Hello,

We sell machines to makers of switch cabinets and machine covers. They set weld studs by hand, and they are asking us for a CNC gantry stud welding machine. We would take 60 a year.

The largest panel is 2,200 x 1,000 mm, in steel of 0.8 to 3 mm, and studs may sit anywhere on it. Much of the sheet is galvanised, and a stud on zinc does not hold. That has to be dealt with in the same set-up. The studs are capacitor-discharge types to ISO 13918. M6 x 16 is the main one, but the range runs from M3 to M8. One panel can carry five kinds, with no change-over in between.

We need 20 studs a minute at 100 mm spacing, zinc or not, each within 0.3 mm of its drawn place. One person loads the panels from a trolley whose deck is 800 mm high.

The machine gets a floor area of 5,200 x 3,800 mm, everything included, under a ceiling duct at 2,600 mm. The crane lifts 2,000 kg. There is 400 V three-phase with neutral, good for 6 kW, and air at 6 bar. Expect weld spatter and metal dust. The electrical equipment must follow IEC 60204-1.

Your works cuts, folds and welds sheet and section, turns and mills pieces up to about a metre, and wires its own cabinets. Your suppliers cast, forge, mould, print, extrude, wind springs and stock the usual automation parts, so we leave the means to you.

Regards

# The design

**What the panel and the minute ask for**

The heaviest panel weighs 2.2 x 1.0 x 0.003 x 7,850 = 52 kg. Twenty studs a minute leave 3.0 s each, and on galvanised sheet that includes baring the spot. Welding itself puts little force on the machine. The loads that matter are fast starts and stops, and the moving mass hanging in front of a long beam.

**Move the gantry, not the panel**

A table that travels under a fixed portal needs about 1,320 mm for panel and clamps plus 1,000 mm of travel. Feeders, welder and console add some 1,630 mm, which makes 3.95 m against the 3.8 m allowed. So the panel lies still and the gantry runs over it.

The feeders could ride on the gantry, with short tubes. Six vibrating bowls would then shake the tools and load the drives. They stand on a shelf behind the table instead, and a swivelling boom on a mast carries the stud tubes. The price is several metres of tube to blow each stud through.

**Five heads and a cutter side by side**

One head with changeable collets would stop for each kind of stud. Five heads, each with its own feeder, need no change-over. A sixth feeder joins the fifth head's tube, so that this head can set two lengths. The sixth station is a 10 mm end mill that bares the spot 0.1 mm deep. Its pressure foot meets two depth screws, so the depth follows the sheet and not the table.

The stations stand 108 mm apart, so the outer two are 540 mm apart, and X must travel that much further than the panel is wide. There are 3,040 mm between the absorbers and 2,964 mm between the limit switches, which leaves 2,424 mm that every tool reaches. This is why the beam is 4,320 mm long.

Six servo axes would lift the tools well but need six drives. One servo Z slide with 150 mm of travel sets the height, and an air slide with a 100 mm stroke picks the tool. Idle tools stay about 100 mm above the sheet. A closed clamp's lever tops out at 82 mm above the table and its cable lug at about 94 mm. A lead that climbed from the lug would reach over 100 mm, so each leaves it level and must be held low behind the clamp, by a clip that isn't in the model yet.

**Drives for long, quick axes**

A 25 mm ball screw 3.2 m long whirls near 400 rpm, while 0.67 m/s on a 10 mm lead needs 4,000. X and Y therefore run on racks. A 750 W servo gives 2.39 N m x 10 x 0.94 / 0.025 m = 900 N at its pinion.

- Y: I take gantry and carriage at 350 kg. Two servos give 1,800 / 350 = 5.1 m/s². One side alone would let the beam yaw, as each side's blocks are only 320 mm apart.
- X: with the carriage at 90 kg, 900 / 90 = 10 m/s².
- Z: a 400 W servo on a 5 mm lead gives 1.27 x 2π x 0.9 / 0.005 = 1,430 N. Even the whole carriage would weigh only 880 N. A spring brake holds the slide without power.

At 0.67 m/s the gantry carries 78 J and meets two absorbers of 59 J. The carriage carries 20 J and meets one of 30 J. Neither pair of figures leaves room for the drives' peak thrust, so the controller cuts the drives when a limit switch trips. On X that is 38 mm before the absorber, and on Y 20 mm, or 30 ms at full speed. A switch 3 mm ahead would leave only 4.5 ms.

**A stiff beam that no mill has to reach**

The beam is an aluminium extrusion of 120 x 160 mm, with a section of about 7,740 mm² and a mass of 90 kg. The same section in steel weighs 260 kg and would cut the Y acceleration to 3.5 m/s². With the carriage in the middle of the 2,448 mm between the gantry's uprights, it sags 883 x 2,448³ / (48 x 69,000 x 23 x 10⁶) = 0.17 mm. The heads' spring travel takes that up.

The bed is welded from S235 box section, mainly 100 x 80 x 6. Bed and beam are both longer than our mill. Each X and Y rail therefore lies on 3 mm of steel-filled epoxy, cast against a ground master, with a ledge to push the rail against. The gantry sides do fit the mill, so their soles are faced after welding.

**Inside a welding head**

The stud, its collet and the pusher's cylinder ride on one brass spindle, so the plunge spring sets the welding force. At 5 N/mm the adjuster gives about 60 to 110 N. The pusher's 121 N holds the stud against that, but not at the top setting: with the spindle fully pressed in, spring and weight reach 123 N, so the pusher's cylinder needs a larger bore before release. A magnet of 140 N lifts the spindle 1.5 mm before the shot, against at most about 118 N of spring and 5 N of weight.

The collet is phosphor bronze with four fingers, and the flange spreads each by (7.5 − 5.2) / 2 = 1.15 mm as it passes. It is the head's wear part and comes off downward after its lock nut is loosened.

Six capacitors of 22 mF hold ½ x 0.132 x 200² = 2.64 kJ. The 1,500 W charger refills them in 1.8 s, so welds at full energy cannot follow each other faster than that.

**A table that holds, insulates and lets go**

Phenolic strips 15 mm thick carry the panel above the metal bed. Clamps, sheet stops and earth bar are still screwed to that metal, and the lifters' screw heads lie flush with the strips, so some welding current can stray into it. To stop that, their screws must get insulating bushes, and the lifters' screws deeper sinks. The strips lie on extruded planks with a T-slot at every 97 mm. Eight air clamps each press with 415 x 43 / 78 = 229 N and carry the current back through copper leads. Eighteen ball lifters raise the panel 9 mm above the strips, so that one person can square it against the stops.

**Processes for 60 machines**

Most covers, brackets and cabinets are laser cut and folded, with no tooling of their own. Sheet of 4 mm and more is tapped; thinner sheet mostly gets clinch nuts. Aluminium plates that carry rails or heads are milled. Beam and planks need extrusion dies of their own: the planks alone take 17 x 2.4 x 60 = 2,450 m a year. The 300 head covers are sintered in nylon.

Rails, racks, gearboxes, servos, cylinders, valves, bowl drives and power electronics are bought.

**Getting power, air and studs to moving tools**

The Y chain runs in a tray on the right of the bed and the X chain behind the beam. Seven small chains arch over to the stations, one for each tool and one for the Z slide. The 35 mm² welding cable hangs from the boom, apart from the encoder leads. Pleated bellows cover the X and Y rails and racks against spatter and chips.

**Building and servicing it**

The frame is welded and set on its feet. The two electrical plates are wired on the bench and slid in from the sides. Then come table and clamps, Y rails, gantry, beam, carriage, Z unit and stations. Chains, covers, mast, feeders, welder and console follow. For service, four screws free the hood.

**Check against the brief**

- Panel of 2,200 x 1,000 mm: met for reach, as every tool covers 2,424 x 1,166 mm. Studs anywhere: missed under a closed clamp and close beside a clamp or sheet stop, which must be moved for them.
- Sheet of 0.8 to 3 mm: met for height and clamping, as the clamps' tips travel down to the bare table and the Z slide has 150 mm; welds on 0.8 mm to be tested.
- Galvanised sheet: to be tested; the bared spot is 10 mm against a 7.5 mm flange.
- Five kinds of stud: missed so far. There are six feeders, but only M6 x 16 is tooled. M3 to M5 need their own bowl, escapement, tube, feed piece, pusher and collet, to be drawn and tested before release.
- M8: missed. Its 9 mm flange needs a way of about 9.5 mm, and the collet is only 10 mm outside. Before release one head, with its magnet, stud tube and feeder, must be redesigned for that way.
- 20 a minute: to be tested. Two moves of 0.3 s, two air strokes of 0.67 s and 0.3 s of cutting and welding make 2.2 s, if all spots are bared before the first weld and the next stud arrives meanwhile. At full energy the 1.8 s recharge between welds stretches this to about 2.9 s, which leaves almost nothing in hand. Going back and forth between the cutter and the first head, 540 mm away, would take over 3 s.
- Within 0.3 mm: to be tested. Gearbox play of 5 arcmin is 0.04 mm at the pinion, and tooth play is 0.08 mm.
- Loading by one person at 800 mm: the table is at 800 mm, met; the push is to be tested.
- Floor: missed so far, as the area must hold everything and the guards have no place yet. The machine alone takes about 4.62 x 3.39 m with the keyboard drawer open. That leaves 0.58 m of width and 0.41 m of depth; whether the guards fit must be worked out before release.
- Height: met, about 2.3 m over the stud tubes.
- Mass: 1,750 kg by estimate, to be weighed.
- Supply: met for 400 V. For air it isn't shown: the cylinders' forces are taken at the full 6 bar, so the pressure lost in regulators, valves and tubes must be worked out. The ratings add up to 5.24 kW, but the motors' are shaft power without losses, so the draw is to be tested against the 6 kW.
- Spatter and dust: to be tested.
- IEC 60204-1: to be tested. Main switch, two-channel stop circuit and earth studs are in place.
- 60 a year: the processes are chosen for it, but the works' hours for each machine are still to be added up; not costed.

The weak spots are still open. Nothing yet keeps a person out of the gantry's path, so before release a fence with a switched gate in the two-channel stop circuit must close the sides and the rear. The loading side needs a light curtain that stops axes and tools by two channels too but leaves the ball lifters their air, at a distance set from the gantry's measured stopping time, and the front rail's start and reset buttons must move outside it, out of reach from the table. Idle tools pass only a few millimetres above the clamps' lugs, so they can strike a lead that has come loose; its clip must therefore be screwed to the clamp. The collet fingers' life is unproven, and each stud bends them to 450 MPa, well above the fatigue strength of phosphor bronze. They must be slit deeper and made of a stronger spring alloy. None of the changes due before release is in the model yet: it still lacks the parts for M3 to M5, the stronger pushers and collets, the table's insulating bushes and deeper sinks, the leads' clips, the M8 head with its magnet, stud tube and feeder, the fence with its gate and the light curtain, and its start and reset buttons are still on the front rail.

design.py (build123d, millimetres) builds the pieces and their assembly, and ends with product, the parts list, where each made piece names the folder of its shop programs. Part 1 of 7:

FILE: design.py
"""CNC gantry stud welding machine: five capacitor-discharge heads and a zinc cutter over a slotted phenolic table."""
import math
from collections import defaultdict
from contextlib import contextmanager

from build123d import *


# Fasteners, by thread diameter
PITCH = {3: 0.5, 4: 0.7, 5: 0.8, 6: 1, 8: 1.25, 10: 1.5, 12: 1.75, 20: 2.5}
CLEAR = {3: 3.4, 4: 4.5, 5: 5.5, 6: 6.6, 8: 9}
COARSE = {5: 6.6, 6: 7.5}  # clearance holes of patterns over 2 m long
SINK = {3: 6.5, 4: 7.5, 5: 9.5, 6: 11, 8: 14}
SCREW_HEADS = {"Cap screw": {3: (5.5, 3, 2.5), 4: (7, 4, 3), 5: (8.5, 5, 4), 6: (10, 6, 5), 8: (13, 8, 6)}, "Button screw": {4: (7.6, 2.2, 2.5), 5: (9.5, 2.75, 3), 6: (10.5, 3.3, 4)},
               "Countersunk screw": {4: (8.96, 2.48, 2.5), 6: (13.44, 3.72, 4)}, "Set screw": {5: (5, 4, 2.5)}}  # across, high, key
RELIEF_W, RELIEF_DEEP = 2, 1.4  # groove at the end of a turned thread of pitch 1
LOCK_WASHERS = {6: (10.8, 6.5, 1.8), 8: (13.5, 8.7, 2.5)}  # wedge pairs: outside, bore, thickness
SKIN, TAPPED_T, CLINCH_HOLE = 2, 4, 5.4  # sheet of covers and panels; sheet that is tapped M4; hole for a self-clinching nut M4
PANEL_HOLE = 22.3  # IEC 60947-5-1 push button hole
CONDUIT_HOLE, ELBOW_DROP = 40.5, 24  # for a conduit fitting M40 x 1.5
DOWEL_TIGHT, DOWEL_SLIP = {4: 3.97, 6: 5.97}, {4: 4.03, 6: 6.03}  # reamed holes for dowel pins ISO 2338
LEAD_IN = 0.5

# Profile rails: width, height, hole, counterbore, its depth; block: top, width, length, hole pitch along and across, thread, its depth
GUIDES = {25: (23, 22, 7, 11, 9, 40, 48, 84, 35, 35, 6, 8), 20: (20, 17.5, 6, 9.5, 8.5, 30, 44, 77.5, 36, 32, 5, 6), 15: (15, 15, 4.5, 7.5, 5.3, 28, 34, 61.4, 26, 26, 4, 5)}
RAIL_PITCH = 60
SEAT_T, SEAT_EDGE, SEAT_LEDGE = 3, 6, 3  # the rails' cast seats: thickness, width beside the rail, height of the datum ledge

# Bed frame; x from the machine's middle, y from the front skin, z from the floor
BED_X, BED_FRONT, BED_REAR = 1280, 42, 1922
TUBE_W, TUBE_H, TUBE_WALL = 100, 80, 6
LOW_Z, HIGH_Z = 90, 640  # centres of the lower and upper tubes
MID_Z, LEG_H, FRAME_TOP, FRAME_LOW = (LOW_Z + HIGH_Z) / 2, HIGH_Z - LOW_Z - TUBE_H, HIGH_Z + TUBE_H / 2, LOW_Z - TUBE_H / 2
SIDE_X, SIDE_L = BED_X - TUBE_W / 2, 1876
SIDE_Y = BED_FRONT + SIDE_L / 2
LEG_YS = (92, 892, 1692)
CROSS_YS = (92, 492, 1192, 1872)
BEARER_XS, BEARER_Y = (-1160, -580, 0, 580, 1160), (-40, 1950)
LIGHT, LIGHT_WALL = 40, 5  # the light box sections
SILL_X, SKIN_X = 1294, 1300
FOOT_X, FOOT_YS, FOOT_Z = 1338, (140, 1550), 60
PEG_Z, REAR_PEG_X = 540, 1040  # the rear pair stands on the back of the frame, out of the Y chain's way
SILL_SCREW_XS, POST_SCREW_ZS, SILL_SCREW_DROP = (-1065, -355, 355, 1065), (160, 550), 28
CROSS_SCREW_XS = (100, 1120)

# Doors
DOOR_T, DOOR_DEEP, DOOR_GAP, DOOR_SWING, FAN_DOOR_SWING = 1.5, 25, 3, 120, 100
PIVOT_IN, PIVOT_BACK, LOCK_IN = 24, 14, 50
PIVOT_HOLE, PIVOT_FLANGE, PIVOT_OUT = 8, 2.5, 6  # spring pivots in the frame
OPENING_X = (38, 1161)
FRONT_DOOR_W, SIDE_DOOR_W, DOOR_H = (OPENING_X[1] - OPENING_X[0] - 3 * DOOR_GAP) / 2, 694, LEG_H - 2 * DOOR_GAP
FAN_IN, FAN_Z = 119, 133
LOCK_SCREWS, CATCH_SCREWS = [(0, -42), (0, 42)], [(-12, -12), (-12, 12)]
FAN_SCREWS = [(x, z) for x in (-65, 65) for z in (-65, 65)]

# Front rail
BAR_Y, BAR_Z, BAR_H = -60, 770, 50
FASCIA_X, FASCIA_Y, FASCIA_Z = SKIN_X - SKIN, BAR_Y - LIGHT / 2 - SKIN, (678, 790)
LIP_Y, LIP_H, NOSING_T, NOSING_BEVEL, NOSING_H = (-90, -10), 30, 1.5, 10, 32
FASCIA_SCREW_Z, RAIL_END_SCREW_Z, RAIL_TAB_T, RAIL_END_SCREW_XS = 757, 695, 10, (1205, 1280)
FASCIA_SCREWS = [(side * x, FASCIA_SCREW_Z) for side in (-1, 1) for x in (325, 975, *RAIL_END_SCREW_XS)]
RAIL_END_SCREWS = [(side * x, RAIL_END_SCREW_Z) for side in (-1, 1) for x in RAIL_END_SCREW_XS]
NOSING_SCREW_XS = (-1200, -600, 0, 600, 1200)
STATION_Z, STOP_STATION_X, MAINS_STATION_X = 714, -905, 905
STOP_BUTTON_XS, MAINS_BUTTON_XS = (-68, -6, 42), (-55, 35)

# Table
TABLE_Z, TABLE_X = 800, 1200
STRIP_T, PLANK_T, STRIP_PITCH, STRIP_W, STRIPS, FIRST_STRIP = 15, 25, 97, 90, 17, 64
PLANK_Z = TABLE_Z - STRIP_T - PLANK_T
BALL_PITCH, BALL_X0 = 292, -940
BALLS_A, BALLS_B = [BALL_X0 + BALL_PITCH * k for k in (0, 2, 4, 6)], [BALL_X0 + BALL_PITCH * k for k in (1, 3, 5)]
BALL_ROWS = {0: BALLS_A, 3: BALLS_B, 6: BALLS_A, 9: BALLS_B, 12: BALLS_A}
LIFTER_SCREWS = [(25, 0), (0, 25), (-25, 0), (0, -25)]
EDGE_Y = -15  # screws of the narrow front strip
SLOT_LIP = 4.5  # slot 8 of the 40 series profiles
STRIP_SCREW_XS, PLANK_SCREW_Z = (-870, -290, 290, 870), 10  # strips are screwed from below, planks through the floor of their slot
SHELF_Y, SHELF_T = (1665, 1950), 5
SHEET_STOPS = [(-1121, 1), (-1013, 4), (433, 4), (909, 5)]  # x, slot
EARTH_SLOT, EARTH_BAR_T, EARTH_SCREW_XS = 16, 10, (-900, 900)
EARTH_LUG_XS = (-1080, -560, 120, 1080, -1040, -620, 200, 1040, 50)  # one for each clamp, and the welder's

# Air clamps: x, strip, heading
CLAMPS = [(-1125, 3, 0), (-810, 4.5, -90), (351, 2, 0), (1106, 2, 180), (-1120, 10, 0), (-722, 10, 180), (271, 10, 0), (1085, 10, 180)]
CLAMP_BASE_T, CLAMP_AXIS_Z, CLAMP_STROKE, FORK_Y = 5, 30, 20, 35
CLAMP_PIVOT, CLAMP_REACH, LEVER_BORE, TIP_THREAD = (36, 73), 78, 7.97, 16
TIP_L = CLAMP_PIVOT[1] + 9  # reaches the table, so that it presses any sheet with 230 N
CLAMP_SWING = 2 * math.degrees(math.atan(CLAMP_STROKE / 2 / (CLAMP_PIVOT[1] - CLAMP_AXIS_Z)))
CLAMP_SCREWS = [(16, CLAMP_AXIS_Z + 16), (-16, CLAMP_AXIS_Z - 16)]
CLAMP_PORT_XS, CLAMP_COVER_T, CLAMP_COVER_TOP, CLAMP_COVER_SCREWS = (-60, -14), 1.5, 56, [(14, 40), (18, 24)]

# Rack drives: 750 W servo, 10:1 planetary gearbox, pinion of module 2
MODULE, TEETH, PRESSURE_ANGLE, BACKLASH, GEAR_RATIO = 2, 25, 20, 0.08, 10
PINION_R = MODULE * TEETH / 2
RACK, RACK_BODY, RACK_PITCH = 20, 18, 125  # face, width behind the teeth, pitch of the screws
RACK_OFF = PINION_R + 1.25 * MODULE + RACK_BODY / 2  # pinion axis to the rack's screws
MOTOR_PLATE_T, GEARBOX_H, GEARBOX_PILOT = 10, 115, 80
MOTOR_PLATE_SCREWS = [(x, y) for x in (-38, 38) for y in (-55, 55)]
GEARBOX_SCREWS = [(x, y) for x in (-35.4, 35.4) for y in (-35.4, 35.4)]  # bolt circle 100
SERVO_80_SCREWS = [(x, y) for x in (-31.8, 31.8) for y in (-31.8, 31.8)]  # 80 flange: pilot 70, bolt circle 90
SERVO_60_PILOT, SERVO_60_SCREWS = 50.05, [(x, y) for x in (-24.75, 24.75) for y in (-24.75, 24.75)]  # 60 flange: pilot 50, bolt circle 70
BUFFER = 20
ABSORBERS, ABSORBER_STROKE = {"Y": (20, 73, 27), "X": (14, 60, 17)}, 15  # thread, length, flats of the nut; the axes have room to run on through that stroke
SWITCH_H, SWITCH_GAP, SWITCH_SCREWS = 18, 2, [(-5.5, 0), (5.5, 0)]  # limit switches that sense to 5

# Y axis and gantry sides
Y_RANGE, Y_TRIP = (-175, 1035), 20  # from absorber to absorber; the limit switches trip so far ahead, and leave 1166 that every tool reaches
PAD_X, PAD_W, PAD_T = 1236, 80, 12
PAD_TOP, Y_RAIL_Z = FRAME_TOP + PAD_T, FRAME_TOP + PAD_T + SEAT_T
Y_RAIL_X, Y_RAIL_Y, Y_RAIL_L, Y_BLOCK_YS = 1230, 1030, 1660, (440, 760)
Y_PINION, Y_RACK_Y, Y_RACK_L, RACK_BAR_T = (1302, 620), 1040, 1375, 14
GANTRY_Y, GANTRY_T = (375, 813), 12
SHOE_Z = (Y_RAIL_Z + GUIDES[25][5], Y_RAIL_Z + GUIDES[25][5] + 20)
Y_STOP, Y_STOP_H, Y_ABSORBER_Z, Y_ABSORBER_OUT, Y_STOP_SCREWS = 50, 62, 48, 2, [(x, y) for x in (-17.5, 17.5) for y in (-16, 16)]
Y_STOP_YS = [edge + end + way * (ABSORBER_STROKE + Y_ABSORBER_OUT + Y_STOP / 2) for edge, end, way in zip(GANTRY_Y, Y_RANGE, (-1, 1))]
Y_SENSORS = [(1265, edge + end - way * Y_TRIP) for edge, end, way in zip(GANTRY_Y, Y_RANGE, (-1, 1))]
Y_SPACER = 22  # leaves 3 between switch and shoe
CHEEK_X, BRACE_YS = Y_RAIL_X, (391, 542)  # midway between the blocks' screws, with room for a fillet weld of 5 on each side
SEAT_REAR, SHOE_CABLE_HOLE = 556, (1322, 720)
COVER_SCREW_ZS, SEAT_SCREW_XS, BELLOWS_SCREW_Z = (830, 920, 1010, 1090), (1270, 1460, 1660), 784
SHOE_COVER_SCREWS = [(x, sum(SHOE_Z) / 2) for x in (1305, 1345)]
Y_BELLOWS_SCREWS = [(x, BELLOWS_SCREW_Z) for x in (CHEEK_X, CHEEK_X + 36)]
WAY_COVER_X = sum(x for x, _ in Y_BELLOWS_SCREWS) / 2
COVER_UNDER = [(1345, 695), (1452, 785), (2115, 785), (2200, 842)]
Y_BELLOWS_ENDS = (BAR_Y + LIGHT / 2 + TAPPED_T, SHELF_Y[1])
Y_TRAY = [(1296, 433), (1296, 327), (1380, 327), (1418, 353), (1418, 415)]
Y_TRAY_Y, Y_TRAY_SCREW_ZS, TRAY_HOLE = (876, 2000), (365, 405), (1050, 378)
TRAY_HOOD, TRAY_HOOD_L, TRAY_HOOD_SCREWS = [(1420, 356), (1420, 424), (1386, 436), (1296, 436)], 360, [(y, 392) for y in (910, 1060, 1210)]
TRAY_CHIN = [(1296, 282), (1320, 282), (1420, 332)]  # the nose reaches below the tray
MAIN_REGULATOR_AT, SIDE_PANEL_X = (1440, 220), BED_X - 12
MANIFOLD_X, MANIFOLD_SCREWS, MANIFOLD_PORTS = -270, [(-75, 0), (75, 0)], [15 * (4.5 - k) for k in range(10)]  # from the regulator
DUMP_VALVE_AT = (-120, 80)  # from the regulator

# Drag chains of X and Y
LINK_PITCH, LINK_W, LINK_H, LINK_TURN = 75, 60, 50, 30
LOOP_H = round(LINK_PITCH / math.tan(math.radians(LINK_TURN / 2)))
X_CHAIN_AT, X_CHAIN_RUNS = (-575, 610, 1147), (20, 4)  # fixed pin; links in the lower and the upper run
Y_CHAIN_AT, Y_CHAIN_RUNS = (1341, 1215, 354), (2, 7)
CHAIN_SCREWS, CHAIN_POST_H = [(-40, -10), (-60, -10)], 76

# Beam and X axis
BEAM_X, BEAM_Y, BEAM_Z = 2160, (410, 530), (1120, 1280)  # section
BEAM_BOLTS = [(x, y) for x in (1390, 1575, 1760) for y in (445, 495)]  # outside the shoe, open from below
BEAM_DOWELS = [(1420, 470), (1730, 470)]
BEAM_END_SCREWS = [(y, z) for y in (420, 520) for z in (1130, 1270)]
CAP_FRONT, CAP_TOP, CAP_W, CAP_REARS = 364, 1330, 40, {1: 685, -1: 576}
CAP_SCREW_ZS = (1150, 1260)
X_RAIL_L, X_RAIL_ZS, X_BLOCK_X = 3720, (1155, 1250), 270
X_HALF, CARRIAGE_AT = 1520, -1415
X_RANGE = (-X_HALF - CARRIAGE_AT, X_HALF - CARRIAGE_AT)
X_PINION, X_RACK_L = (-170, 555), 3250
X_STOP_L, X_STOP_T, X_STRIKER_L, X_ABSORBER_OUT = 100, 20, 50, 25
X_STOP_Z, X_STOP_X, X_STOP_SCREWS = 1200, X_HALF + (X_STRIKER_L + X_STOP_L) / 2 + ABSORBER_STROKE + X_ABSORBER_OUT, (6, 36)
X_SENSORS = [(-1825, 460), (1825, 460)]
X_TRAY_X, X_TRAY_SCREWS = (-2150, -470), [(x, 1165) for x in (-2050, -1560, -1070, -580)]
X_TRAYS = [(0, 0), (X_TRAY_X[1] - X_TRAY_X[0] + 2, 0)]
X_BELLOWS_SCREWS, X_TRAY_HOLE, CHEEK_HOLE = [(547, 1316), (565, 1316)], (-1165, 556), (590, 1065)

# Carriage; x from its middle
CARRIAGE_X, CARRIAGE_Y, CARRIAGE_Z = 343, (360, 380), (1128, 1620)
SADDLE_Z, SADDLE_REAR = (1306, 1326), 650
X_SPACER = SADDLE_Z[0] - SWITCH_GAP - SWITCH_H - BEAM_Z[1]
SADDLE_SCREWS = [(x, 1316) for x in (-310, -110, 110, 310)]
GUSSET_XS, GUSSET_ZS, GUSSET_YS = (-70, 150), (1360, 1430), (420, 460)
HOOD_FRONT, HOOD_SEAM, HOOD_CORNER, HOOD_Z = 105, 277, 30, (1240, 1620)
HOOD_SCREW_ZS, STRAP_SCREW_ZS = (1360, 1480, 1590), (1290, 1570)
ISLAND_AT, CABLE_POST_AT, CABLE_POST_T, WELD_BAR_AT = (100, 560), (300, 600), 5, (255, 440)
WELD_BAR_Z, WELD_BAR_T, WELD_POSTS, WELD_LUG_XS = SADDLE_Z[1] + 40, 8, [(-62, 0), (62, 0)], (-40, -24, -8, 8, 24, 40)
BAR_COVER_X, BAR_COVER_Y, BAR_COVER_H, BAR_COVER_WALL, BAR_COVER_SCREWS = 86, (-24, 40), 66, 3, [(-77, 31), (77, 31)]
JUNCTION_X, JUNCTION_AT, JUNCTION_CLIMB, JUNCTION_POST_SCREWS = 247, (480, 1755), 45, (1575, 1605)  # the V inlet of the fifth head's tube
JUNCTION_T, JUNCTION_FORK, JUNCTION_MEET, JUNCTION_LEG, JUNCTION_SCREWS = 18, 15, -24, 44, [(-12, -18), (12, -18)]
HOLDER_SCREWS = [(328, 1432), (328, 1464)]
HOLDER_X, HOLDER_Z = (346, 434), (1346, 1475)
ISLAND_SCREWS, Z_SENSOR = [(-122, 0), (122, 0)], (70, 1270)

# Z axis; x from the middle of the six stations
STATIONS_AT, STATION_PITCH, STATIONS = 31, 108, 6
STATION_XS = [STATION_PITCH * (k - (STATIONS - 1) / 2) for k in range(STATIONS)]
Z_STROKE, AIR_STROKE, SCREW_LEAD = 150, 100, 5  # the idle tools stay above a closed clamp
AIR_CYLINDER_L = AIR_STROKE + 60
RISER_T, Z_RAIL_X, Z_RAIL_Z, Z_RAIL_L, Z_BLOCK_ZS = 40, 200, 1365, 380, (1220, 1355)
RISER_SCREWS = [(x, z) for x in (-31, 31) for z in (1200, 1380)]
Z_PLATE_X, Z_PLATE_Y, Z_PLATE_Z = 305, (275, 290), (1170, 1560)
SCREW_Y, NUT_Z, BEARING_Z, BEARING_SEAT, STOOL_H = 324, (1310, 1350), (1520, 1542), 27.99, 65
NUT_SCREWS = [(x, y) for x in (-13.4, 13.4) for y in (-13.4, 13.4)]  # SFU1605 flange, bolt circle 38
BEARING_PILOT, STOOL_SEAT, STOOL_SCREWS = 3, 28.02, [(x, y) for x in (-32, 32) for y in (-12, 12)]  # the upper bearing stands proud and centres the stool
RISER_DOWELS, HOUSING_DOWELS = [(-31, 1225), (-31, 1355)], [(-45, 1340), (45, 1340)]
HOUSING_SCREW_X, Z_BUFFER_X, Z_STOP_Z, Z_STOP_SCREWS = 27, 42, 1275, [(-10, 0), (36, 0)]
AIR_RAIL_Z, AIR_RAIL_L, AIR_BLOCK_Z = 1265, 180, 1320
TOOL_X, TOOL_Y, TOOL_Z = 38, (232, 247), (1085, 1370)
AIR_Y, BRACKET_Z, REED_Z = sum(TOOL_Y) / 2, (1382, 1400), AIR_STROKE + 30
CHAIN_ARM_X, CHAIN_ARM_Y, CHAIN_ARM_SCREWS = 22, 200, [(AIR_Y, z) for z in (1292, 1350)]
CHAIN_BAR_Y, CHAIN_BAR_SCREWS = CHAIN_ARM_Y + TAPPED_T + 1, [(STATION_XS[-1] - x, 1546) for x in (30, 52)]
ARCH_W, ARCH_H, ARCH_PITCH, ARCH_FLOOR = 50, 30, 36, 6
ARCH_Z, INNER_ARCH_Z, ARCH_REAR_Z, INNER_ARCH_REAR_Z = 1590, 1614, 1608, 1560  # screws of the head chains' ends
ARCH_PIN, ARCH_TURN, TUBE_CROWN = 30, 42, 1915  # an end's pin above its screws; what a link can turn; the stud tubes pass over at this height
# fixed pin (y, z), moving pin (y, z), links
ARCHES = {"Head chain": ((CARRIAGE_Y[1] + ARCH_H / 2, ARCH_REAR_Z + ARCH_PIN), (CHAIN_ARM_Y - ARCH_H / 2, ARCH_Z + ARCH_PIN), 17),
          "Inner chain": ((CARRIAGE_Y[0] - ARCH_H / 2, INNER_ARCH_REAR_Z + ARCH_PIN), (CHAIN_BAR_Y + TAPPED_T + ARCH_H / 2, INNER_ARCH_Z + ARCH_PIN), 11)}
# Until a tool meets the table only these pins turn; the last closes the chain. The crown keeps its bend and the ends stay straight, so each goes as one
ROLLING_PINS = {"Head chain": (3, 4, 5, 12, 13, 14), "Inner chain": (3, 4, 5, 8, 9, 10)}
BEAT = 0.1  # seconds between two set-points of the work cycle
ARCH_SCREWS, PAIR = [(-12, 0), (12, 0)], [(-10, 0), (10, 0)]

# Welding head; origin at the collet's tip.
# A station is tooled for one stud: another size has its own bowl, escapement, tube with its fittings, feed piece, pusher and collet.
STUD_D, STUD_L, FLANGE_D, STICK_OUT = 6, 16, 7.5, 3  # ISO 13918 PT M6 x 16, for which every station is drawn
STUD_Y, TIP_Z = 204, 960
HEAD_X, HEAD_Y, HEAD_Z = 22, (-20, 18), (125, 275)
WINDOW_Z, WINDOW_X, WINDOW_REAR, LUG_FRONT, LUG_H, LUG_SCREW_ZS = (170, 200), 14.5, 10, HEAD_Y[0] - 0.5, 18, (4.5, 13)
LIFT = 1.5  # of the stud off the sheet; Z sets less by pressing the spindle further in
PLUNGE = STICK_OUT + LIFT
SPINDLE_D, SPINDLE_PLAY, SPINDLE_Z, BUSH_D, BUSH_L = 12, 0.04, (88, 298), 14, 15
STEM_THREAD, PILOT_D, PILOT_L, PUSHER_THREAD, FITTING_THREAD = 12, 10.6, 2.5, 10, 10  # all of pitch 1; spindle and collet bottom on their pilots
FEED_Z, FEED_W, INLET_Z, INLET_ANGLE, INLET_L, STUD_WAY = (48, 98), 14, 68, 30, 36, FLANGE_D + 0.5
NOSE_Z, NOSE_INLET, NOSE_SCREWS, NOSE_DOWELS = (108, HEAD_Z[0]), (41, 68), [(-17, 13), (17, 13)], [(-17, -13), (17, -13)]
ARMATURE_Z, MAGNET_D, MAGNET_H = (HEAD_Z[0] + 0.5, HEAD_Z[0] + 4.5), 32, 30
MAGNET_Z = ARMATURE_Z[1] + PLUNGE
MAGNET_LEAD_Z, LOCK_SCREW_ZS = MAGNET_Z + 24, (MAGNET_Z + 10, 246)  # set screws lock the magnet and the adjuster
ADJUSTER_D, ADJUSTER_THREAD, ADJUSTER_Z, ADJUSTER_TRAVEL, KNOB_D = 18, 20, (228, 258, 281, 291), 5, 30  # foot, thread, knob and top, set to the middle
COLLET_D, COLLET_L, COLLET_SLIT, SLIT_W, NUT_H, PUSH_STROKE = 10, 60, 32, 0.6, 10, 100
COLLET_BORE, GRIP_D, GRIP_L, RAMP_ANGLE = STUD_WAY, STUD_D - 0.8, 6, 30
RAMP_TOP = GRIP_L + (COLLET_BORE - GRIP_D) / 2 / math.tan(math.radians(RAMP_ANGLE / 2))
PLUNGE_SPRING = (17, 1.8, ADJUSTER_Z[0] - WINDOW_Z[0] - LUG_H)  # outside, wire, fitted length
HEAD_BACK_SCREWS = [(x, z) for x in (-18, 18) for z in (150, 258)]
INSULATOR_SCREWS = [(x, z) for x in (-30, 30) for z in (232, 265)]
HEAD_DOWELS, INSULATOR_DOWELS = [(18, 210), (-18, 238)], [(-30, 135), (30, 215)]
COVER_Z, COVER_DEEP, COVER_WALL = (144, HEAD_Z[1]), 44, 2
HEAD_COVER_SCREWS, HEAD_MIXER_AT = [(-15, 236), (15, 236)], (-8, 140)
MIXER_T, MIXER_H, MIXER_SCREWS, MIXER_KNOBS = 14, 82, [(0, 38), (0, 73)], [(0, 55), (0, 22)]  # knobs for air and for fluid
HEAD_HOSE = [(0, 0, -6), (-2, -4, -18), (-6, -32, -34), (6, -54, -47), (32, -52, -55), (53, -32, -45), (59, -10, -47), (55, 0, -63)]

# Zinc cutter; origin at the cutter's tip
CUTTER_Y, CUTTER_D, CUTTER_HALF = 200, 52, 32
CUTTER_CLAMP_Z, COLLAR_Z = (128, 202), (91, 107)
CUTTER_SCREWS, PINCH_X, PINCH_ZS = [(x, z) for x in (-30, 30) for z in (152, 178)], 32, (138, 192)
CAGE_SCREWS, FOOT_RODS, FOOT_ROD_TOP = [(-18, 99), (18, 99)], [(-30, 24), (30, 24)], COLLAR_Z[1] + 4.5
SPOT_D, SPOT_DEEP, FOOT_LEAD = 10, 0.1, 3  # the bared spot; the foot meets the sheet so far ahead of the cutter
FOOT_LIFT = FOOT_LEAD + SPOT_DEEP  # then its rods meet the depth screws, and the air slide stalls on the sheet
FOOT_SPRING = (8, 0.7, COLLAR_Z[0] - 2)
CAGE_X, CAGE_REAR, CAGE_Z, CAGE_T, CAGE_BAR = 24, 0, (26, 72), 1, 1.5
CUTTER_HOSE, CUTTER_MIXER_AT = [(0, 0, -6), (-2, -6, -18), (-4, -32, -36), (0, -48, -58), (11, -46, -92), (21, -36, -104)], (-14, 120)

# Feeders; origin in the middle of the underside
FEEDER_XS, FEEDER_AT_Y = (-1015, -678, -321, 197, 557, 872), 1815
FEEDER_X, FEEDER_Y, FEEDER_H, FEEDER_CORNER = 112, 125, 220, 35
FEEDER_SCREWS = [(-70, 14), (70, 14)]
BOWL_X, BOWL_Y, BOWL_Z, BOWL_R, BOWL_H, BOWL_T, BOWL_CORNER = 14, -35, 102, 80, 62, 1.5, 3
TRACK_W, TRACK_T, TRACK_LEAD, TRACK_TURNS, TRACK_END = 12, 2, 36, 1.25, -15  # it ends 10 under the rim, at this angle
TRACK_R, TRACK_Z = BOWL_R - BOWL_T - TRACK_W / 2, BOWL_T + BOWL_CORNER + TRACK_T / 2
TRACK_TOP = TRACK_Z + TRACK_LEAD * TRACK_TURNS + TRACK_T / 2
SORTER_Y, SORTER_LAND, FLANGE_ROOM = (-15, 50), 3, 2.5  # the sorting slot, the ledge on each side of it, and what passes under the wiper
BOWL_OUTLET = ((62, BOWL_R + 12), (12, 58), 3.2, TRACK_TOP - STUD_L - 1.5)  # sides, corner radius and floor of the notch in the wall
CONE_H, TRACK_POCKET = 12, ((TRACK_R - 16, BOWL_R + 6), (-0.3, 34), 3.2, BOWL_CORNER - 0.2)  # sides, corner radius and floor
VIBRATOR_SCREWS = [(BOWL_X - 76, BOWL_Y + 46), (BOWL_X + 76, BOWL_Y - 46)]
GATE_Y, GATE_Z, GATE_IN_X, GATE_STROKE = 72, 126, 86, 20
GATE_OUT_X, GATE_LEFT, GATE_HALF, GATE_LOW, GATE_COVER_T = GATE_IN_X - GATE_STROKE, 28, 19, -26, 8
CHANNEL_X, CHANNEL_Y, CHANNEL_Z, SHUTTLE_X, SHUTTLE_PLAY, FLANGE_SEAT = (41, FEEDER_X + 6), (-4, 10), (-10, 10), (48, 88), 0.1, 7.3
CHUTE_GAP, CHUTE_T, CHUTE_L, CHUTE_SLOPE, TONGUE_Y = STUD_D + 0.4, 1.5, GATE_Y - BOWL_Y - SORTER_Y[1] - 1, 20, (-47, -25)
CHUTE_NOTCH, UNDER_CHANNEL = CHUTE_GAP + 2 * CHUTE_T + 0.6, (GATE_LOW + CHANNEL_Z[0]) / 2
CHUTE_SCREWS, GATE_COVER_SCREWS = [(-42, UNDER_CHANNEL), (-31, UNDER_CHANNEL)], [(50, -12), (74, 14.5)]
GATE_SCREWS, FEEDER_VALVE_Z, STUD_SENSOR_Z = [(-13, 0), (13, 0)], 55, 200
FEEDER_WALL_SCREWS = [(GATE_Y + y, z) for y, _ in GATE_SCREWS for z in (GATE_Z + UNDER_CHANNEL, FEEDER_VALVE_Z, STUD_SENSOR_Z)]
LID_HINGE_X, LID_HINGE_Y, HANDLE_Y, HANDLE_X = 85, 8, 26, 60
REGULATOR_Z, REGULATOR_SCREWS, ROCKER_AT = 150, [(-12, 20), (12, 20)], (-88, 42)

# Mast and boom
MAST_Y, MAST, MAST_L, MAST_BASE_T = 1852, 80, 1250, 15
MAST_SCREWS = [(x, y) for x in (-33.5, 33.5) for y in (-33.5, 33.5)]
MAST_BASE_XS, MAST_BASE_YS = (-170, 62), (-130, 66)
MAST_BASE_SCREWS = [(x, y) for x in MAST_BASE_XS for y in MAST_BASE_YS]
SWIVEL_H, SWIVEL_SEAT, SWIVEL_JOURNAL, SWIVEL_RING, BOOM_X, BOOM_HEADING = 65, 51.98, 25.01, 15, (-60, 1270), 222
ROD_POST_XS, ROD_DROP, HANGER_XS, GUIDE_XS = (160, 1100), 45, (245, 985), (-45, 600, 1250)
BOOM_SCREWS, GUIDE_SCREWS, GUIDE_EYE, MAST_GUIDE_Z = [(-21, 0), (21, 0)], [(0, -8), (0, 8)], (18, 35), 650

# Welder and its stand; origin under the middle of the welder's front edge
WELDER_AT, WELDER_X = (25, 1960, 985), 183
WELDER = [(0, 0), (0, 200), (55, 325), (370, 325), (575, 252), (575, 0)]
STAND_X, STAND_YS, STAND_H, STAND_RAIL_YS = 205, (15, 615), 1015, (15, 558)
WELDER_BOLTS, WELDER_SCREWS = [(x, y + 5) for x in (-140, 140) for y in STAND_RAIL_YS], [(y, 24) for y in (90, 290, 490)]
CAPACITORS = [(x, y) for x in (-110, 0) for y in (200, 300, 400)]  # two banks
CAN_D, CAN_H = 90, 160
SOCKETS, SOCKET_HOLE, SOCKET_KEY, PLUG_TAIL = [(38, 70), (88, 70)], 31, 4, 90  # cut-out and key of a 35-50 panel socket; how far its plug stands out
SPARE_SOCKETS, CONTROL_SOCKETS = [(-20, 125), (88, 125)], [(34, 125), (-125, 50)]  # a hand gun's two leads; its trigger, and the remote start
RECESS_XS, RECESS_Z, BEZEL_T, BEZEL_H = [(-155, -80), (-60, 140)], (22, 168), 10, 196
SOCKET_PLATE_SCREWS, WELDER_HANDLE_Y = [(x, z) for x in (-50, 130) for z in (34, 156)], 110
BEZEL_SCREWS, KEYPAD_X, KEYPAD_Z, KEYPAD_RIM = [(x, z) for x in (-170, 170) for z in (50, 182)], 170, 55, 9
WELDER_GEAR = [("Charging transformer", 115, 400), ("Thyristor module", 84, 200), ("Discharge unit", -55, 495), ("Freewheel diode", 146, 200), ("Weld monitor", -10, 90)]
WELDER_BOARD_AT = (-100, 85)

# Console; origin on the floor under the middle of its toe
CONSOLE_AT, CONSOLE_X, CONSOLE_FLOOR_T = (-2060, -535), 355, 10
CONSOLE_UPPER = [(440, 1365), (360, 1365), (235, 935), (5, 935), (-15, 918), (-15, 850)]
CONSOLE_LOWER = [(-13, 850), (120, 850), (120, 218), (0, 100), (0, 70)]
(CONSOLE_REAR, CONSOLE_TOP), CONSOLE_LOW = CONSOLE_UPPER[0], CONSOLE_LOWER[-1][1]
CONSOLE_MID, BATTEN_X, PC_Y = 700, CONSOLE_X - SKIN - 10, 285
CONSOLE_DOOR_W, CONSOLE_DOOR_H, CONSOLE_DOOR_Z = 610, 560, 535
CONSOLE_SCREW_ZS, CASTORS = (-560, 0, 560), [(x, y) for x in (-325, 325) for y in (40, 390)]
SCREEN_AT, SCREEN_W, SCREEN_H = (-35, 235), 476, 268
KEYS_AT, KEY_SCREWS = (285, 235), [(x, z) for x in (-46, 46) for z in (-125, 0, 125)]
KEY_ZS, SCREEN_SCREWS = (65, 0, -62), [(x, z) for x in (-200, 200) for z in (-152, 152)]
DRAWER_SCREWS = [(x, y) for x in (-322, 322) for y in (20, 90)]
LAMP_AT, RADIO_AT = (-310, 400), (-205, 395)

# Foot switch; origin under the middle of its sole
SOLE_X, SOLE_Y, SOLE_T, PEDAL_X, PEDAL_PIN, PEDAL_SWING = 39, 100, 4, 35, (28, 16), 8
GUARD_X, GUARD_Y, GUARD_Z = 45, (-36, 56), (74, 86)

# Electrical plates: piece, x, z, width, height, depth
PLATE_FACE = CROSS_YS[1] - TUBE_W / 2 - TAPPED_T
GEAR_SIZES = {"Servo drive": (55, 170, 170), "Motion controller": (200, 120, 45), "Power supply": (115, 215, 30), "Circuit breaker": (72, 85, 70), "Mains filter": (70, 150, 60),
              "Contactor": (45, 80, 90), "Safety relay": (45, 100, 115), "Terminal row": (220, 45, 45), "Table valve": (27, 110, 50), "Spindle driver": (70, 130, 60),
              "Charging transformer": (100, 130, 110), "Thyristor module": (60, 125, 55), "Discharge unit": (150, 60, 40), "Freewheel diode": (50, 92, 52), "Weld monitor": (45, 70, 50),
              "Industrial PC": (260, 200, 75)}
GEAR = [*[("Servo drive", -1020 + 90 * k, 450) for k in range(4)], ("Motion controller", -500, 470), ("Power supply", -250, 440), ("Terminal row", -880, 220),
        ("Circuit breaker", 1000, 480), ("Mains filter", 850, 460), ("Contactor", 760, 480), ("Contactor", 700, 480), ("Safety relay", 540, 480), ("Terminal row", 800, 220),
        ("Terminal row", 400, 220), ("Spindle driver", 420, 460), ("Table valve", 300, 460), ("Table valve", 230, 460)]
BOARD_AT, BOARD_W, BOARD_H, BOARD_T = (-500, 240), 100, 70, 1.6
BOARD_SCREWS = [(x, y) for x in (-45, 45) for y in (-30, 30)]
BOARD_TERMINALS, WIREWAY_Z = [(-28, -27), (10, -27), (-30, 27), (-10, 27), (10, 27), (30, 27)], 300  # supply, inputs, four outputs
FLOOR_HOLE, FLOOR_GLANDS, SHELF_HOLES = (1050, 270), [(870, 190), (940, 228), (970, 320)], [(-70, 95), (-135, -126)]
ROOF_GLANDS, WALL_X, LOOM_X, LOOM_Y = [(x, 200) for x in (850, 900, 980)], 1194, 1222, 215  # the looms come in through the cabinet's side walls
GROMMET_HOLE, WIDE_HOLE, GUIDE_HOLE, LOOM_HOLE = 18, 26, 42, 80
FRAME_EARTH, FEEDER_EARTH, WELDER_EARTH, CONSOLE_EARTH = (700, 200), (-60, 30), (70, 500), (200, 350)
FASCIA_EARTH, FEEDER_CASE_EARTH, WELDER_CASE_EARTH, SOCKET_EARTH = (1030, 705), (-60, 60), (-60, 60), (-22, 60)
FEEDER_AIR_AT, POST_EYE = (92, 45), (40, 145)
WELDER_GLANDS, CONSOLE_GLANDS, CONSOLE_CONDUIT = [(135, 55), (75, 55)], [(300, 135), (190, 135)], (250, 200)

CUT, KEEP = Mode.SUBTRACT, Mode.INTERSECT


# ---------------------------------------------------------------- features
# Points across an axis are (y, z) for "X", (x, z) for "Y" and (x, y) for "Z"; a span is the stretch along it.

def both(half, middle=0):
    return middle - half, middle + half


def row(length, pitch, middle=0):
    """Evenly spaced places, centred on a length."""
    count = int((length - 14) // pitch) + 1
    return [middle + pitch * (k - (count - 1) / 2) for k in range(count)]


def about(centres, pattern):
    return [(a + u, b + v) for a, b in centres for u, v in pattern]


def point(axis, place, level):
    u, v = place
    return {"X": (level, u, v), "Y": (u, level, v), "Z": (u, v, level)}[axis[-1]]


def across(axis, span):
    return {"X": Plane.YZ.offset(min(span)), "Y": Plane.XZ.offset(-max(span)), "Z": Plane.XY.offset(min(span))}[axis]


def oblong(us, vs, radius=0):
    return [(us[0], vs[0], radius), (us[1], vs[0], radius), (us[1], vs[1], radius), (us[0], vs[1], radius)]


def octagon(us, vs, corner):
    (a, b), (c, d) = us, vs
    return [(a + corner, c), (b - corner, c), (b, c + corner), (b, d - corner), (b - corner, d), (a + corner, d), (a, d - corner), (a, c + corner)]


def prism(axis, corners, span, mode=Mode.ADD, at=((0, 0),)):
    """Sketches an outline, whose corners may carry a radius, and extrudes it at each place."""
    with BuildSketch() as outline:
        Polygon(*[c[:2] for c in corners], align=None)
        for corner in corners:
            if len(corner) > 2 and corner[2]:
                fillet(outline.vertices().sort_by_distance((*corner[:2], 0))[0], corner[2])
    plane = across(axis, span)
    with BuildSketch(plane) as pattern:
        with Locations(*at):
            add(outline.sketch)
    extrude(pattern.sketch, amount=abs(span[1] - span[0]), dir=plane.z_dir, mode=mode)


def block(xs, ys, zs, mode=Mode.ADD):
    with Locations((min(xs), min(ys), min(zs))):
        Box(abs(xs[1] - xs[0]), abs(ys[1] - ys[0]), abs(zs[1] - zs[0]), align=Align.MIN, mode=mode)


def boss(axis, places, d, span, mode=Mode.ADD):
    plane = across(axis, span)
    with BuildSketch(plane) as circles:
        with Locations(*places):
            Circle(d / 2)
    extrude(circles.sketch, amount=abs(span[1] - span[0]), dir=plane.z_dir, mode=mode)


def drill(axis, places, d, span):
    boss(axis, places, d, span, CUT)


def drill_down(d, depth):
    """A blind hole with its drill's point, along -z of the current place."""
    Cylinder(d / 2, depth, align=(Align.CENTER, Align.CENTER, Align.MAX), mode=CUT)
    with Locations((0, 0, -depth)):
        Cone(0, d / 2, 0.3 * d, align=(Align.CENTER, Align.CENTER, Align.MAX), mode=CUT)


def counterbore(axis, places, thread, span, depth=None):
    """Clearance holes for cap screws whose heads sink in at the span's first end."""
    drill(axis, places, CLEAR[thread], span)
    drill(axis, places, SINK[thread], (span[0], span[0] + math.copysign(depth or thread + 0.5, span[1] - span[0])))


def bearing_seat(d, mouth, floor):
    """A bore on the Z axis with a lead-in, and a shoulder to press against."""
    turned([(0, mouth), (d / 2 + LEAD_IN, mouth), (d / 2, mouth + math.copysign(LEAD_IN, floor - mouth)), (d / 2, floor), (0, floor)], CUT)


def slots(axis, places, length, width, span, turn=0):
    plane = across(axis, span)
    with BuildSketch(plane) as outline:
        with Locations(*places):
            SlotOverall(length, width, rotation=turn)
    extrude(outline.sketch, amount=abs(span[1] - span[0]), dir=plane.z_dir, mode=CUT)


def hexagon(flats):
    return [(flats / math.sqrt(3) * math.cos(k * math.pi / 3), flats / math.sqrt(3) * math.sin(k * math.pi / 3)) for k in range(6)]


def turned(profile, mode=Mode.ADD):
    """Revolves a profile of (radius, z) about Z."""
    with BuildSketch(Plane.XZ) as section:
        Polygon(*profile, align=None)
    revolve(section.sketch, Axis.Z, mode=mode)


def relief(thread, shoulder, way):
    turned([c[:2] for c in oblong(((thread - RELIEF_DEEP) / 2, thread / 2), sorted((shoulder, shoulder + way * RELIEF_W)))], CUT)


def beside(path, t):
    """The path moved t to its left."""
    ways = [(Vector(b) - Vector(a)).normalized() for a, b in zip(path, path[1:])]
    moved = []
    for p, a, b in zip(path, [ways[0], *ways], [*ways, ways[-1]]):
        shift = (a + b) * t / (1 + a.dot(b))
        moved.append((p[0] - shift.Y, p[1] + shift.X))
    return moved


def bent(path, left, right):
    """The path with one radius at its left turns and another at its right turns."""
    turns = [(b[0] - a[0]) * (c[1] - b[1]) - (b[1] - a[1]) * (c[0] - b[0]) for a, b, c in zip(path, path[1:], path[2:])]
    return [path[0], *[(*p, left if turn > 0 else right) for p, turn in zip(path[1:], turns)], path[-1]]


def folded(axis, path, span, t=SKIN):
    """Sheet that lies to the left of a path, bent to an inside radius of one thickness."""
    prism(axis, bent(path, 2 * t, t) + bent(beside(path, t), t, 2 * t)[::-1], span)


def box_tube(axis, w, h, wall, length):
    prism(axis, oblong(both(w / 2), both(h / 2), wall + 2), both(length / 2))
    prism(axis, oblong(both(w / 2 - wall), both(h / 2 - wall), 2), both(length / 2), CUT)


def t_slot(at, face):
    """A slot 8 in a top face, for an outline that runs anticlockwise."""
    half = [(4.1, 0), (4.1, SLOT_LIP), (7.2, SLOT_LIP), (7.2, 9), (4.5, 12.2)]
    return [(at + u, face - v) for u, v in half] + [(at - u, face - v) for u, v in half[::-1]]


def slotted_outline(w, h):
    """A 40 series aluminium profile."""
    outline = []
    for side, (along, out) in enumerate([(w, h), (h, w)] * 2):
        edge = [(along / 2 - 2, out / 2), *[p for at in row(along, 40)[::-1] for p in t_slot(at, out / 2)], (2 - along / 2, out / 2)]
        outline += [[(u, v), (-v, u), (-u, -v), (v, -u)][side] for u, v in edge]
    return outline


def block_screws(size):
    along, wide = GUIDES[size][8:10]
    return [(u, v) for u in both(along / 2) for v in both(wide / 2)]


def upright(places):
    return [(v, u) for u, v in places]


def strip_y(k):
    return FIRST_STRIP + STRIP_PITCH * k


ORIGIN = [(0, 0)]


# ---------------------------------------------------------------- bed frame

def side_tube(side):
    with BuildPart() as tube:
        box_tube("Y", TUBE_W, TUBE_H, TUBE_WALL, SIDE_L)
        inset = TUBE_W / 2 + DOOR_GAP + PIVOT_IN
        drill("Z", [(side * (TUBE_W / 2 - PIVOT_BACK), y - SIDE_Y) for y in (LEG_YS[0] + inset, LEG_YS[1] - inset, LEG_YS[2] - inset)], PIVOT_HOLE, (0, TUBE_H / 2))
    return tube.part


def make_right_side_tube():
    """Below on the right, and turned over, above on the left."""
    return side_tube(1)


def make_left_side_tube():
    return side_tube(-1)


def make_cross_tube():
    with BuildPart() as tube:
        box_tube("X", TUBE_W, TUBE_H, TUBE_WALL, 2 * (BED_X - TUBE_W))
    return tube.part


def make_panel_tube():
    with BuildPart() as tube:
        add(make_cross_tube())
        drill("Y", [(s * x, 0) for s in (-1, 1) for x in CROSS_SCREW_XS], 6, (-TUBE_W / 2, 0))
    return tube.part


def make_leg():
    with BuildPart() as leg:
        box_tube("Z", TUBE_W, TUBE_W, TUBE_WALL, LEG_H)
    return leg.part


def make_sill():
    with BuildPart() as sill:
        box_tube("X", LIGHT, TUBE_H, LIGHT_WALL, 2 * SILL_X)
        drill("Y", [(x, -SILL_SCREW_DROP) for x in SILL_SCREW_XS], 5, (-LIGHT / 2, 0))
        pivots = (OPENING_X[0] + DOOR_GAP + PIVOT_IN, OPENING_X[1] - DOOR_GAP - PIVOT_IN)
        drill("Z", [(s * x, PIVOT_BACK - SKIN - LIGHT / 2) for s in (-1, 1) for x in pivots], PIVOT_HOLE, (0, TUBE_H / 2))
    return sill.part


def make_door_post():
    with BuildPart() as post:
        box_tube("Z", LIGHT, LIGHT, LIGHT_WALL, LEG_H)
        drill("Y", [(0, z - MID_Z) for z in POST_SCREW_ZS], 5, (-LIGHT / 2, 0))
    return post.part


def make_bearer():
    middle = sum(BEARER_Y) / 2
    with BuildPart() as bearer:
        box_tube("Y", LIGHT, TUBE_H, TUBE_WALL, BEARER_Y[1] - BEARER_Y[0])
        drill("Z", [(0, y - middle) for y in (EDGE_Y, *map(strip_y, range(STRIPS)))], 6, (0, TUBE_H / 2))
        drill("Z", [(0, strip_y(k - 0.5) - middle) for k in range(STRIPS)], 3, (0, TUBE_H / 2))
    return bearer.part


def make_front_bar():
    with BuildPart() as bar:
        box_tube("X", LIGHT, BAR_H, LIGHT_WALL, 2 * SILL_X)
        drill("Y", [(x, z - BAR_Z) for x, z in FASCIA_SCREWS], 5, (-LIGHT / 2, 0))
        drill("Y", [(s * x, z - BAR_Z) for s in (-1, 1) for x, z in Y_BELLOWS_SCREWS], CLEAR[5], (0, LIGHT / 2))  # room for the tips of the bellows' screws
        drill("Z", [(x, 0) for x in NOSING_SCREW_XS], 4, (0, BAR_H / 2))
    return bar.part


def make_rail_pad():
    """Drilled in line after welding, with the rack bar and the other side's pad, from one jig."""
    with BuildPart() as pad:
        block(both(PAD_W / 2), (BED_FRONT, Y_BELLOWS_ENDS[1] + TAPPED_T), both(PAD_T / 2))
        stops = about([(0, y) for y in Y_STOP_YS], Y_STOP_SCREWS)
        drill("Z", about([(Y_RAIL_X - PAD_X, 0)], [(0, y) for y in row(Y_RAIL_L, RAIL_PITCH, Y_RAIL_Y)] + stops), 6, both(PAD_T / 2))
        drill("Z", about(about([(-PAD_X, 0)], Y_SENSORS), SWITCH_SCREWS), 3, both(PAD_T / 2))
    return pad.part


def make_rack_bar():
    with BuildPart() as bar:
        block(both(RACK / 2), both(Y_RACK_L / 2), (0, RACK_BAR_T))
        drill("Z", [(0, y) for y in row(Y_RACK_L, RACK_PITCH)], 6, (0, RACK_BAR_T))
    return bar.part


def make_foot_plate():
    with BuildPart() as plate:
        prism("Z", [(BED_X - FOOT_X, -65), (36, -65, 12), (36, 65, 12), (BED_X - FOOT_X, 65)], (0, 12))
        drill("Z", ORIGIN, 20, (0, 12))
        drill("Z", [(10, 32)], 14, (0, 12))  # for a floor anchor
    return plate.part


def make_foot_gusset():
    with BuildPart() as gusset:
        prism("Y", [(0, 0), (80, 0), (80, 8), (8, 56), (0, 56)], both(4))
    return gusset.part


def make_lifting_peg():
    with BuildPart() as peg:
        turned([(0, 0), (15, 0), (15, 20), (29, 20), (29, 28), (0, 28)])
    return peg.part


def make_shelf():
    with BuildPart() as shelf:
        folded("X", [(SHELF_Y[1], PLANK_Z), (SHELF_Y[1], TABLE_Z), (SHELF_Y[0], TABLE_Z), (SHELF_Y[0], PLANK_Z)], both(TABLE_X), SHELF_T)
        top = (TABLE_Z - SHELF_T, TABLE_Z)
        drill("Z", about([(x, FEEDER_AT_Y) for x in FEEDER_XS], VIBRATOR_SCREWS), 5, top)
        drill("Z", about([(0, MAST_Y)], MAST_BASE_SCREWS), CLEAR[8], top)
        drill("Z", about([(x, FEEDER_AT_Y) for x in FEEDER_XS], SHELF_HOLES), GROMMET_HOLE, top)  # leads and air
    return shelf.part


def make_shelf_doubler():
    with BuildPart() as bar:  # takes the mast's screws
        block(both(20), (MAST_BASE_YS[0] - 20, MAST_BASE_YS[1] + 20), (-10, 0))
        drill("Z", [(0, y) for y in MAST_BASE_YS], 8, (-10, 0))
    return bar.part


def make_cabinet_floor():
    with BuildPart() as floor:
        block((0, SIDE_X), CROSS_YS[:2], both(SKIN / 2))
        drill("Z", [FLOOR_HOLE], CONDUIT_HOLE, both(SKIN))
        drill("Z", [FRAME_EARTH], CLEAR[4], both(SKIN))
        drill("Z", FLOOR_GLANDS, PANEL_HOLE, both(SKIN))
    return floor.part


def make_drip_shield():
    """Half of the cabinet's roof, flush with the frame's top and welded tight into the round of its tubes, so that spray runs off outside"""
    lap = 2.6
    with BuildPart() as shield:
        block((0, BED_X - TUBE_W), (CROSS_YS[0] + TUBE_W / 2 - lap, CROSS_YS[1] - TUBE_W / 2 + lap), both(SKIN / 2))
        drill("Z", ROOF_GLANDS, PANEL_HOLE, both(SKIN))
    return shield.part


def gear_plate(side):
    """Half of the cabinet's back, folded forward as its side wall"""
    path = [(side, TAPPED_T), (side * WALL_X, TAPPED_T), (side * WALL_X, LEG_YS[0] + TUBE_W / 2 + 1 - PLATE_FACE)]
    with BuildPart() as plate:
        folded("Z", path[::-side], both(LEG_H / 2 - 1, MID_Z), TAPPED_T)
        drill("X", [(LOOM_Y - PLATE_FACE, WIREWAY_Z)], LOOM_HOLE, both(TAPPED_T, side * WALL_X))
        drill("Y", [(side * x, z) for x in CROSS_SCREW_XS for z in POST_SCREW_ZS], CLEAR[5], (0, TAPPED_T))
        drill("Y", [(x, v) for name, x, z in GEAR if x * side > 0 for v in both(GEAR_SIZES[name][1] / 2 + 7, z)], 4, (0, TAPPED_T))
        if side < 0:
            drill("Y", about([BOARD_AT], BOARD_SCREWS), 3, (0, TAPPED_T))
    return plate.part


def make_drive_plate():
    return gear_plate(-1)


def make_mains_plate():
    return gear_plate(1)


def make_output_board():
    with BuildPart() as board:
        block(both(BOARD_W / 2), both(BOARD_H / 2), (0, BOARD_T))
        drill("Z", BOARD_SCREWS, 3.2, (0, BOARD_T))
    return board.part


# ---------------------------------------------------------------- bed skin and doors

def make_front_skin():
    with BuildPart() as skin:
        folded("Z", [(-SKIN_X, BED_FRONT), (-SKIN_X, 0), (SKIN_X, 0), (SKIN_X, BED_FRONT)], (FRAME_LOW, FRAME_TOP))
        for side in (-1, 1):
            block([side * x for x in OPENING_X], (0, SKIN), both(LEG_H / 2, MID_Z), CUT)
        drill("Y", skin_screws(), COARSE[5], (0, SKIN))
    return skin.part


def skin_screws():
    return [(x, z) for x in SILL_SCREW_XS for z in (LOW_Z - SILL_SCREW_DROP, HIGH_Z + SILL_SCREW_DROP)] + [(x, z) for x in both(SILL_X - LIGHT / 2) for z in POST_SCREW_ZS]

def make_rear_panel():
    with BuildPart() as panel:
        folded("Z", [(BED_X + SKIN, LEG_YS[2] + 40), (BED_X + SKIN, BED_REAR + SKIN), (1, BED_REAR + SKIN)], both(FRAME_TOP - MID_Z))
        drill("Y", [(x, z) for x in CROSS_SCREW_XS for z in both(HIGH_Z - MID_Z)], CLEAR[6], (BED_REAR, BED_REAR + SKIN))
        drill("Y", [(REAR_PEG_X, z) for z in both(HIGH_Z - MID_Z)], 62, (BED_REAR, BED_REAR + SKIN))  # the lifting peg, either way up
    return panel.part


def make_side_panel():
    with BuildPart() as panel:
        block((0, SKIN), both(SIDE_DOOR_W / 2 + DOOR_GAP, sum(LEG_YS[1:]) / 2), both(LEG_H / 2, MID_Z))
        drill("X", [TRAY_HOLE], 70, (0, SKIN))
        drill("X", about([MAIN_REGULATOR_AT], REGULATOR_SCREWS + about([(MANIFOLD_X, 0)], MANIFOLD_SCREWS) + about([DUMP_VALVE_AT], PAIR)), CLEAR[4], (0, SKIN))
        drill("X", about([MAIN_REGULATOR_AT], [(-120, 0)]), GROMMET_HOLE, (0, SKIN))
    return panel.part


def door(width, height, hand, lock=False, fan=False, vents=False):
    """A tray with its face on y = 0, hung on the left (hand -1) or the right (1)."""
    x, z, relief, face = width / 2, height / 2, 2 * DOOR_T + 0.5, (0, DOOR_T)
    with BuildPart() as tray:
        folded("Z", [(-x, DOOR_DEEP), (-x, 0), (x, 0), (x, DOOR_DEEP)], both(z - relief), DOOR_T)
        folded("X", [(DOOR_DEEP, z), (0, z), (0, -z), (DOOR_DEEP, -z)], both(x - relief), DOOR_T)
        drill("Z", [(hand * (x - PIVOT_IN), PIVOT_BACK)], 6.3, both(z))
        if lock:
            drill("Y", [(hand * (LOCK_IN - x), 0)], PANEL_HOLE, face)
            drill("Y", about([(hand * (LOCK_IN - x), 0)], LOCK_SCREWS), CLEAR[4], face)
        if fan:
            prism("Y", octagon(both(62.5), both(62.5), 12), face, CUT, [(hand * (x - FAN_IN), FAN_Z)])
            drill("Y", about([(hand * (x - FAN_IN), FAN_Z)], FAN_SCREWS), CLEAR[4], face)
        if vents:
            slots("Y", [(u, v) for u in row(460, 15) for v in (125, 180)], 32, 6.5, face, 90)
    return tray.part


def make_plain_door():
    return door(FRONT_DOOR_W, DOOR_H, -1)


def make_fan_and_lock_door():
    return door(FRONT_DOOR_W, DOOR_H, 1, lock=True, fan=True)


def make_fan_door():
    return door(FRONT_DOOR_W, DOOR_H, -1, fan=True)


def make_lock_door():
    return door(FRONT_DOOR_W, DOOR_H, 1, lock=True)


def make_left_hung_side_door():
    return door(SIDE_DOOR_W, DOOR_H, -1, lock=True, vents=True)


def make_door_keeper():
    with BuildPart() as keeper:
        block(both(15), (0, 3), both(30))
    return keeper.part


def make_door_stile():
    with BuildPart() as stile:
        half = [(70, -LEG_H / 2), (70, 10 - LEG_H / 2), (20, 60 - LEG_H / 2), (20, LEG_H / 2 - 60), (70, LEG_H / 2 - 10), (70, LEG_H / 2)]  # flared for a long seam
        prism("Y", half + [(-x, -z) for x, z in half], (0, 3))
        drill("Y", CATCH_SCREWS, CLEAR[4], (0, 3))
    return stile.part


def make_fascia():
    """One length, with the buttons set straight in it."""
    face = (FASCIA_Y, FASCIA_Y + SKIN)
    buttons = [STOP_STATION_X + x for x in STOP_BUTTON_XS] + [MAINS_STATION_X + x for x in MAINS_BUTTON_XS]
    with BuildPart() as fascia:
        block(both(FASCIA_X), face, FASCIA_Z)
        drill("Y", FASCIA_SCREWS + RAIL_END_SCREWS, COARSE[5], face)
        drill("Y", [(x, STATION_Z) for x in buttons], PANEL_HOLE, face)
        drill("Y", [FASCIA_EARTH], CLEAR[4], face)
    return fascia.part


def make_fascia_lip():
    with BuildPart() as lip:  # a welded tube for a fold that is longer than the brake
        box_tube("X", LIP_Y[1] - LIP_Y[0], LIP_H, SKIN, 2 * FASCIA_X)
    return lip.part


def make_rail_end_tab():
    """Hangs under the front bar and takes the rail end's lower screws"""
    middle = sum(RAIL_END_SCREW_XS) / 2
    with BuildPart() as tab:
        block(both(48), (0, RAIL_TAB_T), (RAIL_END_SCREW_Z - 10, BAR_Z - BAR_H / 2))
        drill("Y", [(x - middle, RAIL_END_SCREW_Z) for x in RAIL_END_SCREW_XS], 5, (0, RAIL_TAB_T))
    return tab.part


def make_rail_end_plate():
    front, low, top = LIP_Y[0], FASCIA_Z[0] - LIP_H, BAR_Z + BAR_H / 2 - 1
    face = [(FASCIA_Y + 4, top), (FASCIA_Y, FASCIA_Z[1]), (FASCIA_Y, FASCIA_Z[0]), (front, FASCIA_Z[0], 2 * SKIN), (front, low, 2 * SKIN)]
    with BuildPart() as plate:
        prism("X", [*face, (-2, low), (-2, PAD_TOP), (-38, PAD_TOP), (-38, top)], both(SKIN / 2))
    return plate.part


def nosing_section():
    """A stock edge trim with a bevelled nose; it butts on the edge strip."""
    front, top = LIP_Y[0], BAR_Z + BAR_H / 2 + NOSING_T
    outside = [(EDGE_Y - 18, top), (front + NOSING_BEVEL, top), (front, top - NOSING_BEVEL), (front, top - NOSING_H)]
    return outside + beside(outside, NOSING_T)[::-1]


def make_nosing():
    with BuildPart() as nosing:  # bright aluminium, as a stainless strip of this length doesn't fit the brake
        prism("X", nosing_section(), both(SKIN_X))
        drill("Z", [(x, BAR_Y) for x in NOSING_SCREW_XS], CLEAR[5], both(SKIN, BAR_Z + BAR_H / 2))
    return nosing.part


def make_bellows_plate():
    with BuildPart() as plate:
        block((-28, 64), both(TAPPED_T / 2), (PAD_TOP, 793))
        drill("Y", about([(-CHEEK_X, 0)], Y_BELLOWS_SCREWS), 4, both(TAPPED_T / 2))
    return plate.part


def make_rear_way_cover():
    with BuildPart() as cover:
        folded("X", [(TAPPED_T, PAD_TOP), (TAPPED_T, 816), (-36, 816)], both(45), TAPPED_T)
        drill("Y", about([(-WAY_COVER_X, 0)], Y_BELLOWS_SCREWS), 4, (0, TAPPED_T))
    return cover.part


def make_y_chain_tray():
    with BuildPart() as tray:
        folded("Y", Y_TRAY, Y_TRAY_Y)
        drill("X", TRAY_HOOD_SCREWS, CLINCH_HOLE, both(SKIN, Y_TRAY[-1][0]))
        wall = both(SKIN, Y_TRAY[0][0])
        drill("X", [(y, z) for y in LEG_YS[1:] for z in Y_TRAY_SCREW_ZS], CLEAR[6], wall)
        drill("X", [TRAY_HOLE], 70, wall)
        drill("Z", [(Y_CHAIN_AT[0] - v, Y_CHAIN_AT[1] + u) for u, v in CHAIN_SCREWS], CLEAR[5], both(SKIN, Y_TRAY[1][1]))
    return tray.part


def make_tray_hood():
    """Closes the tray as far back as the chain's loop comes."""
    with BuildPart() as hood:
        folded("Y", TRAY_HOOD, (Y_TRAY_Y[0], Y_TRAY_Y[0] + TRAY_HOOD_L))
        drill("X", TRAY_HOOD_SCREWS, CLEAR[4], both(SKIN, TRAY_HOOD[0][0]))
    return hood.part


def make_tray_nose():
    with BuildPart() as nose:
        prism("Y", [(*corner, SKIN) for corner in TRAY_HOOD[1:] + TRAY_CHIN], (-SKIN, 0))
    return nose.part


def make_tray_block():
    with BuildPart() as spacer:
        block((0, 16), both(20), both(35, sum(Y_TRAY_SCREW_ZS) / 2))
        drill("X", [(0, z) for z in Y_TRAY_SCREW_ZS], 6, (0, 16))
    return spacer.part


def switch_spacer(height):
    with BuildPart() as spacer:
        block(both(10), both(18), (0, height))
        drill("Z", SWITCH_SCREWS, CLEAR[3], (0, height))
    return spacer.part


def make_y_switch_spacer():
    return switch_spacer(Y_SPACER)
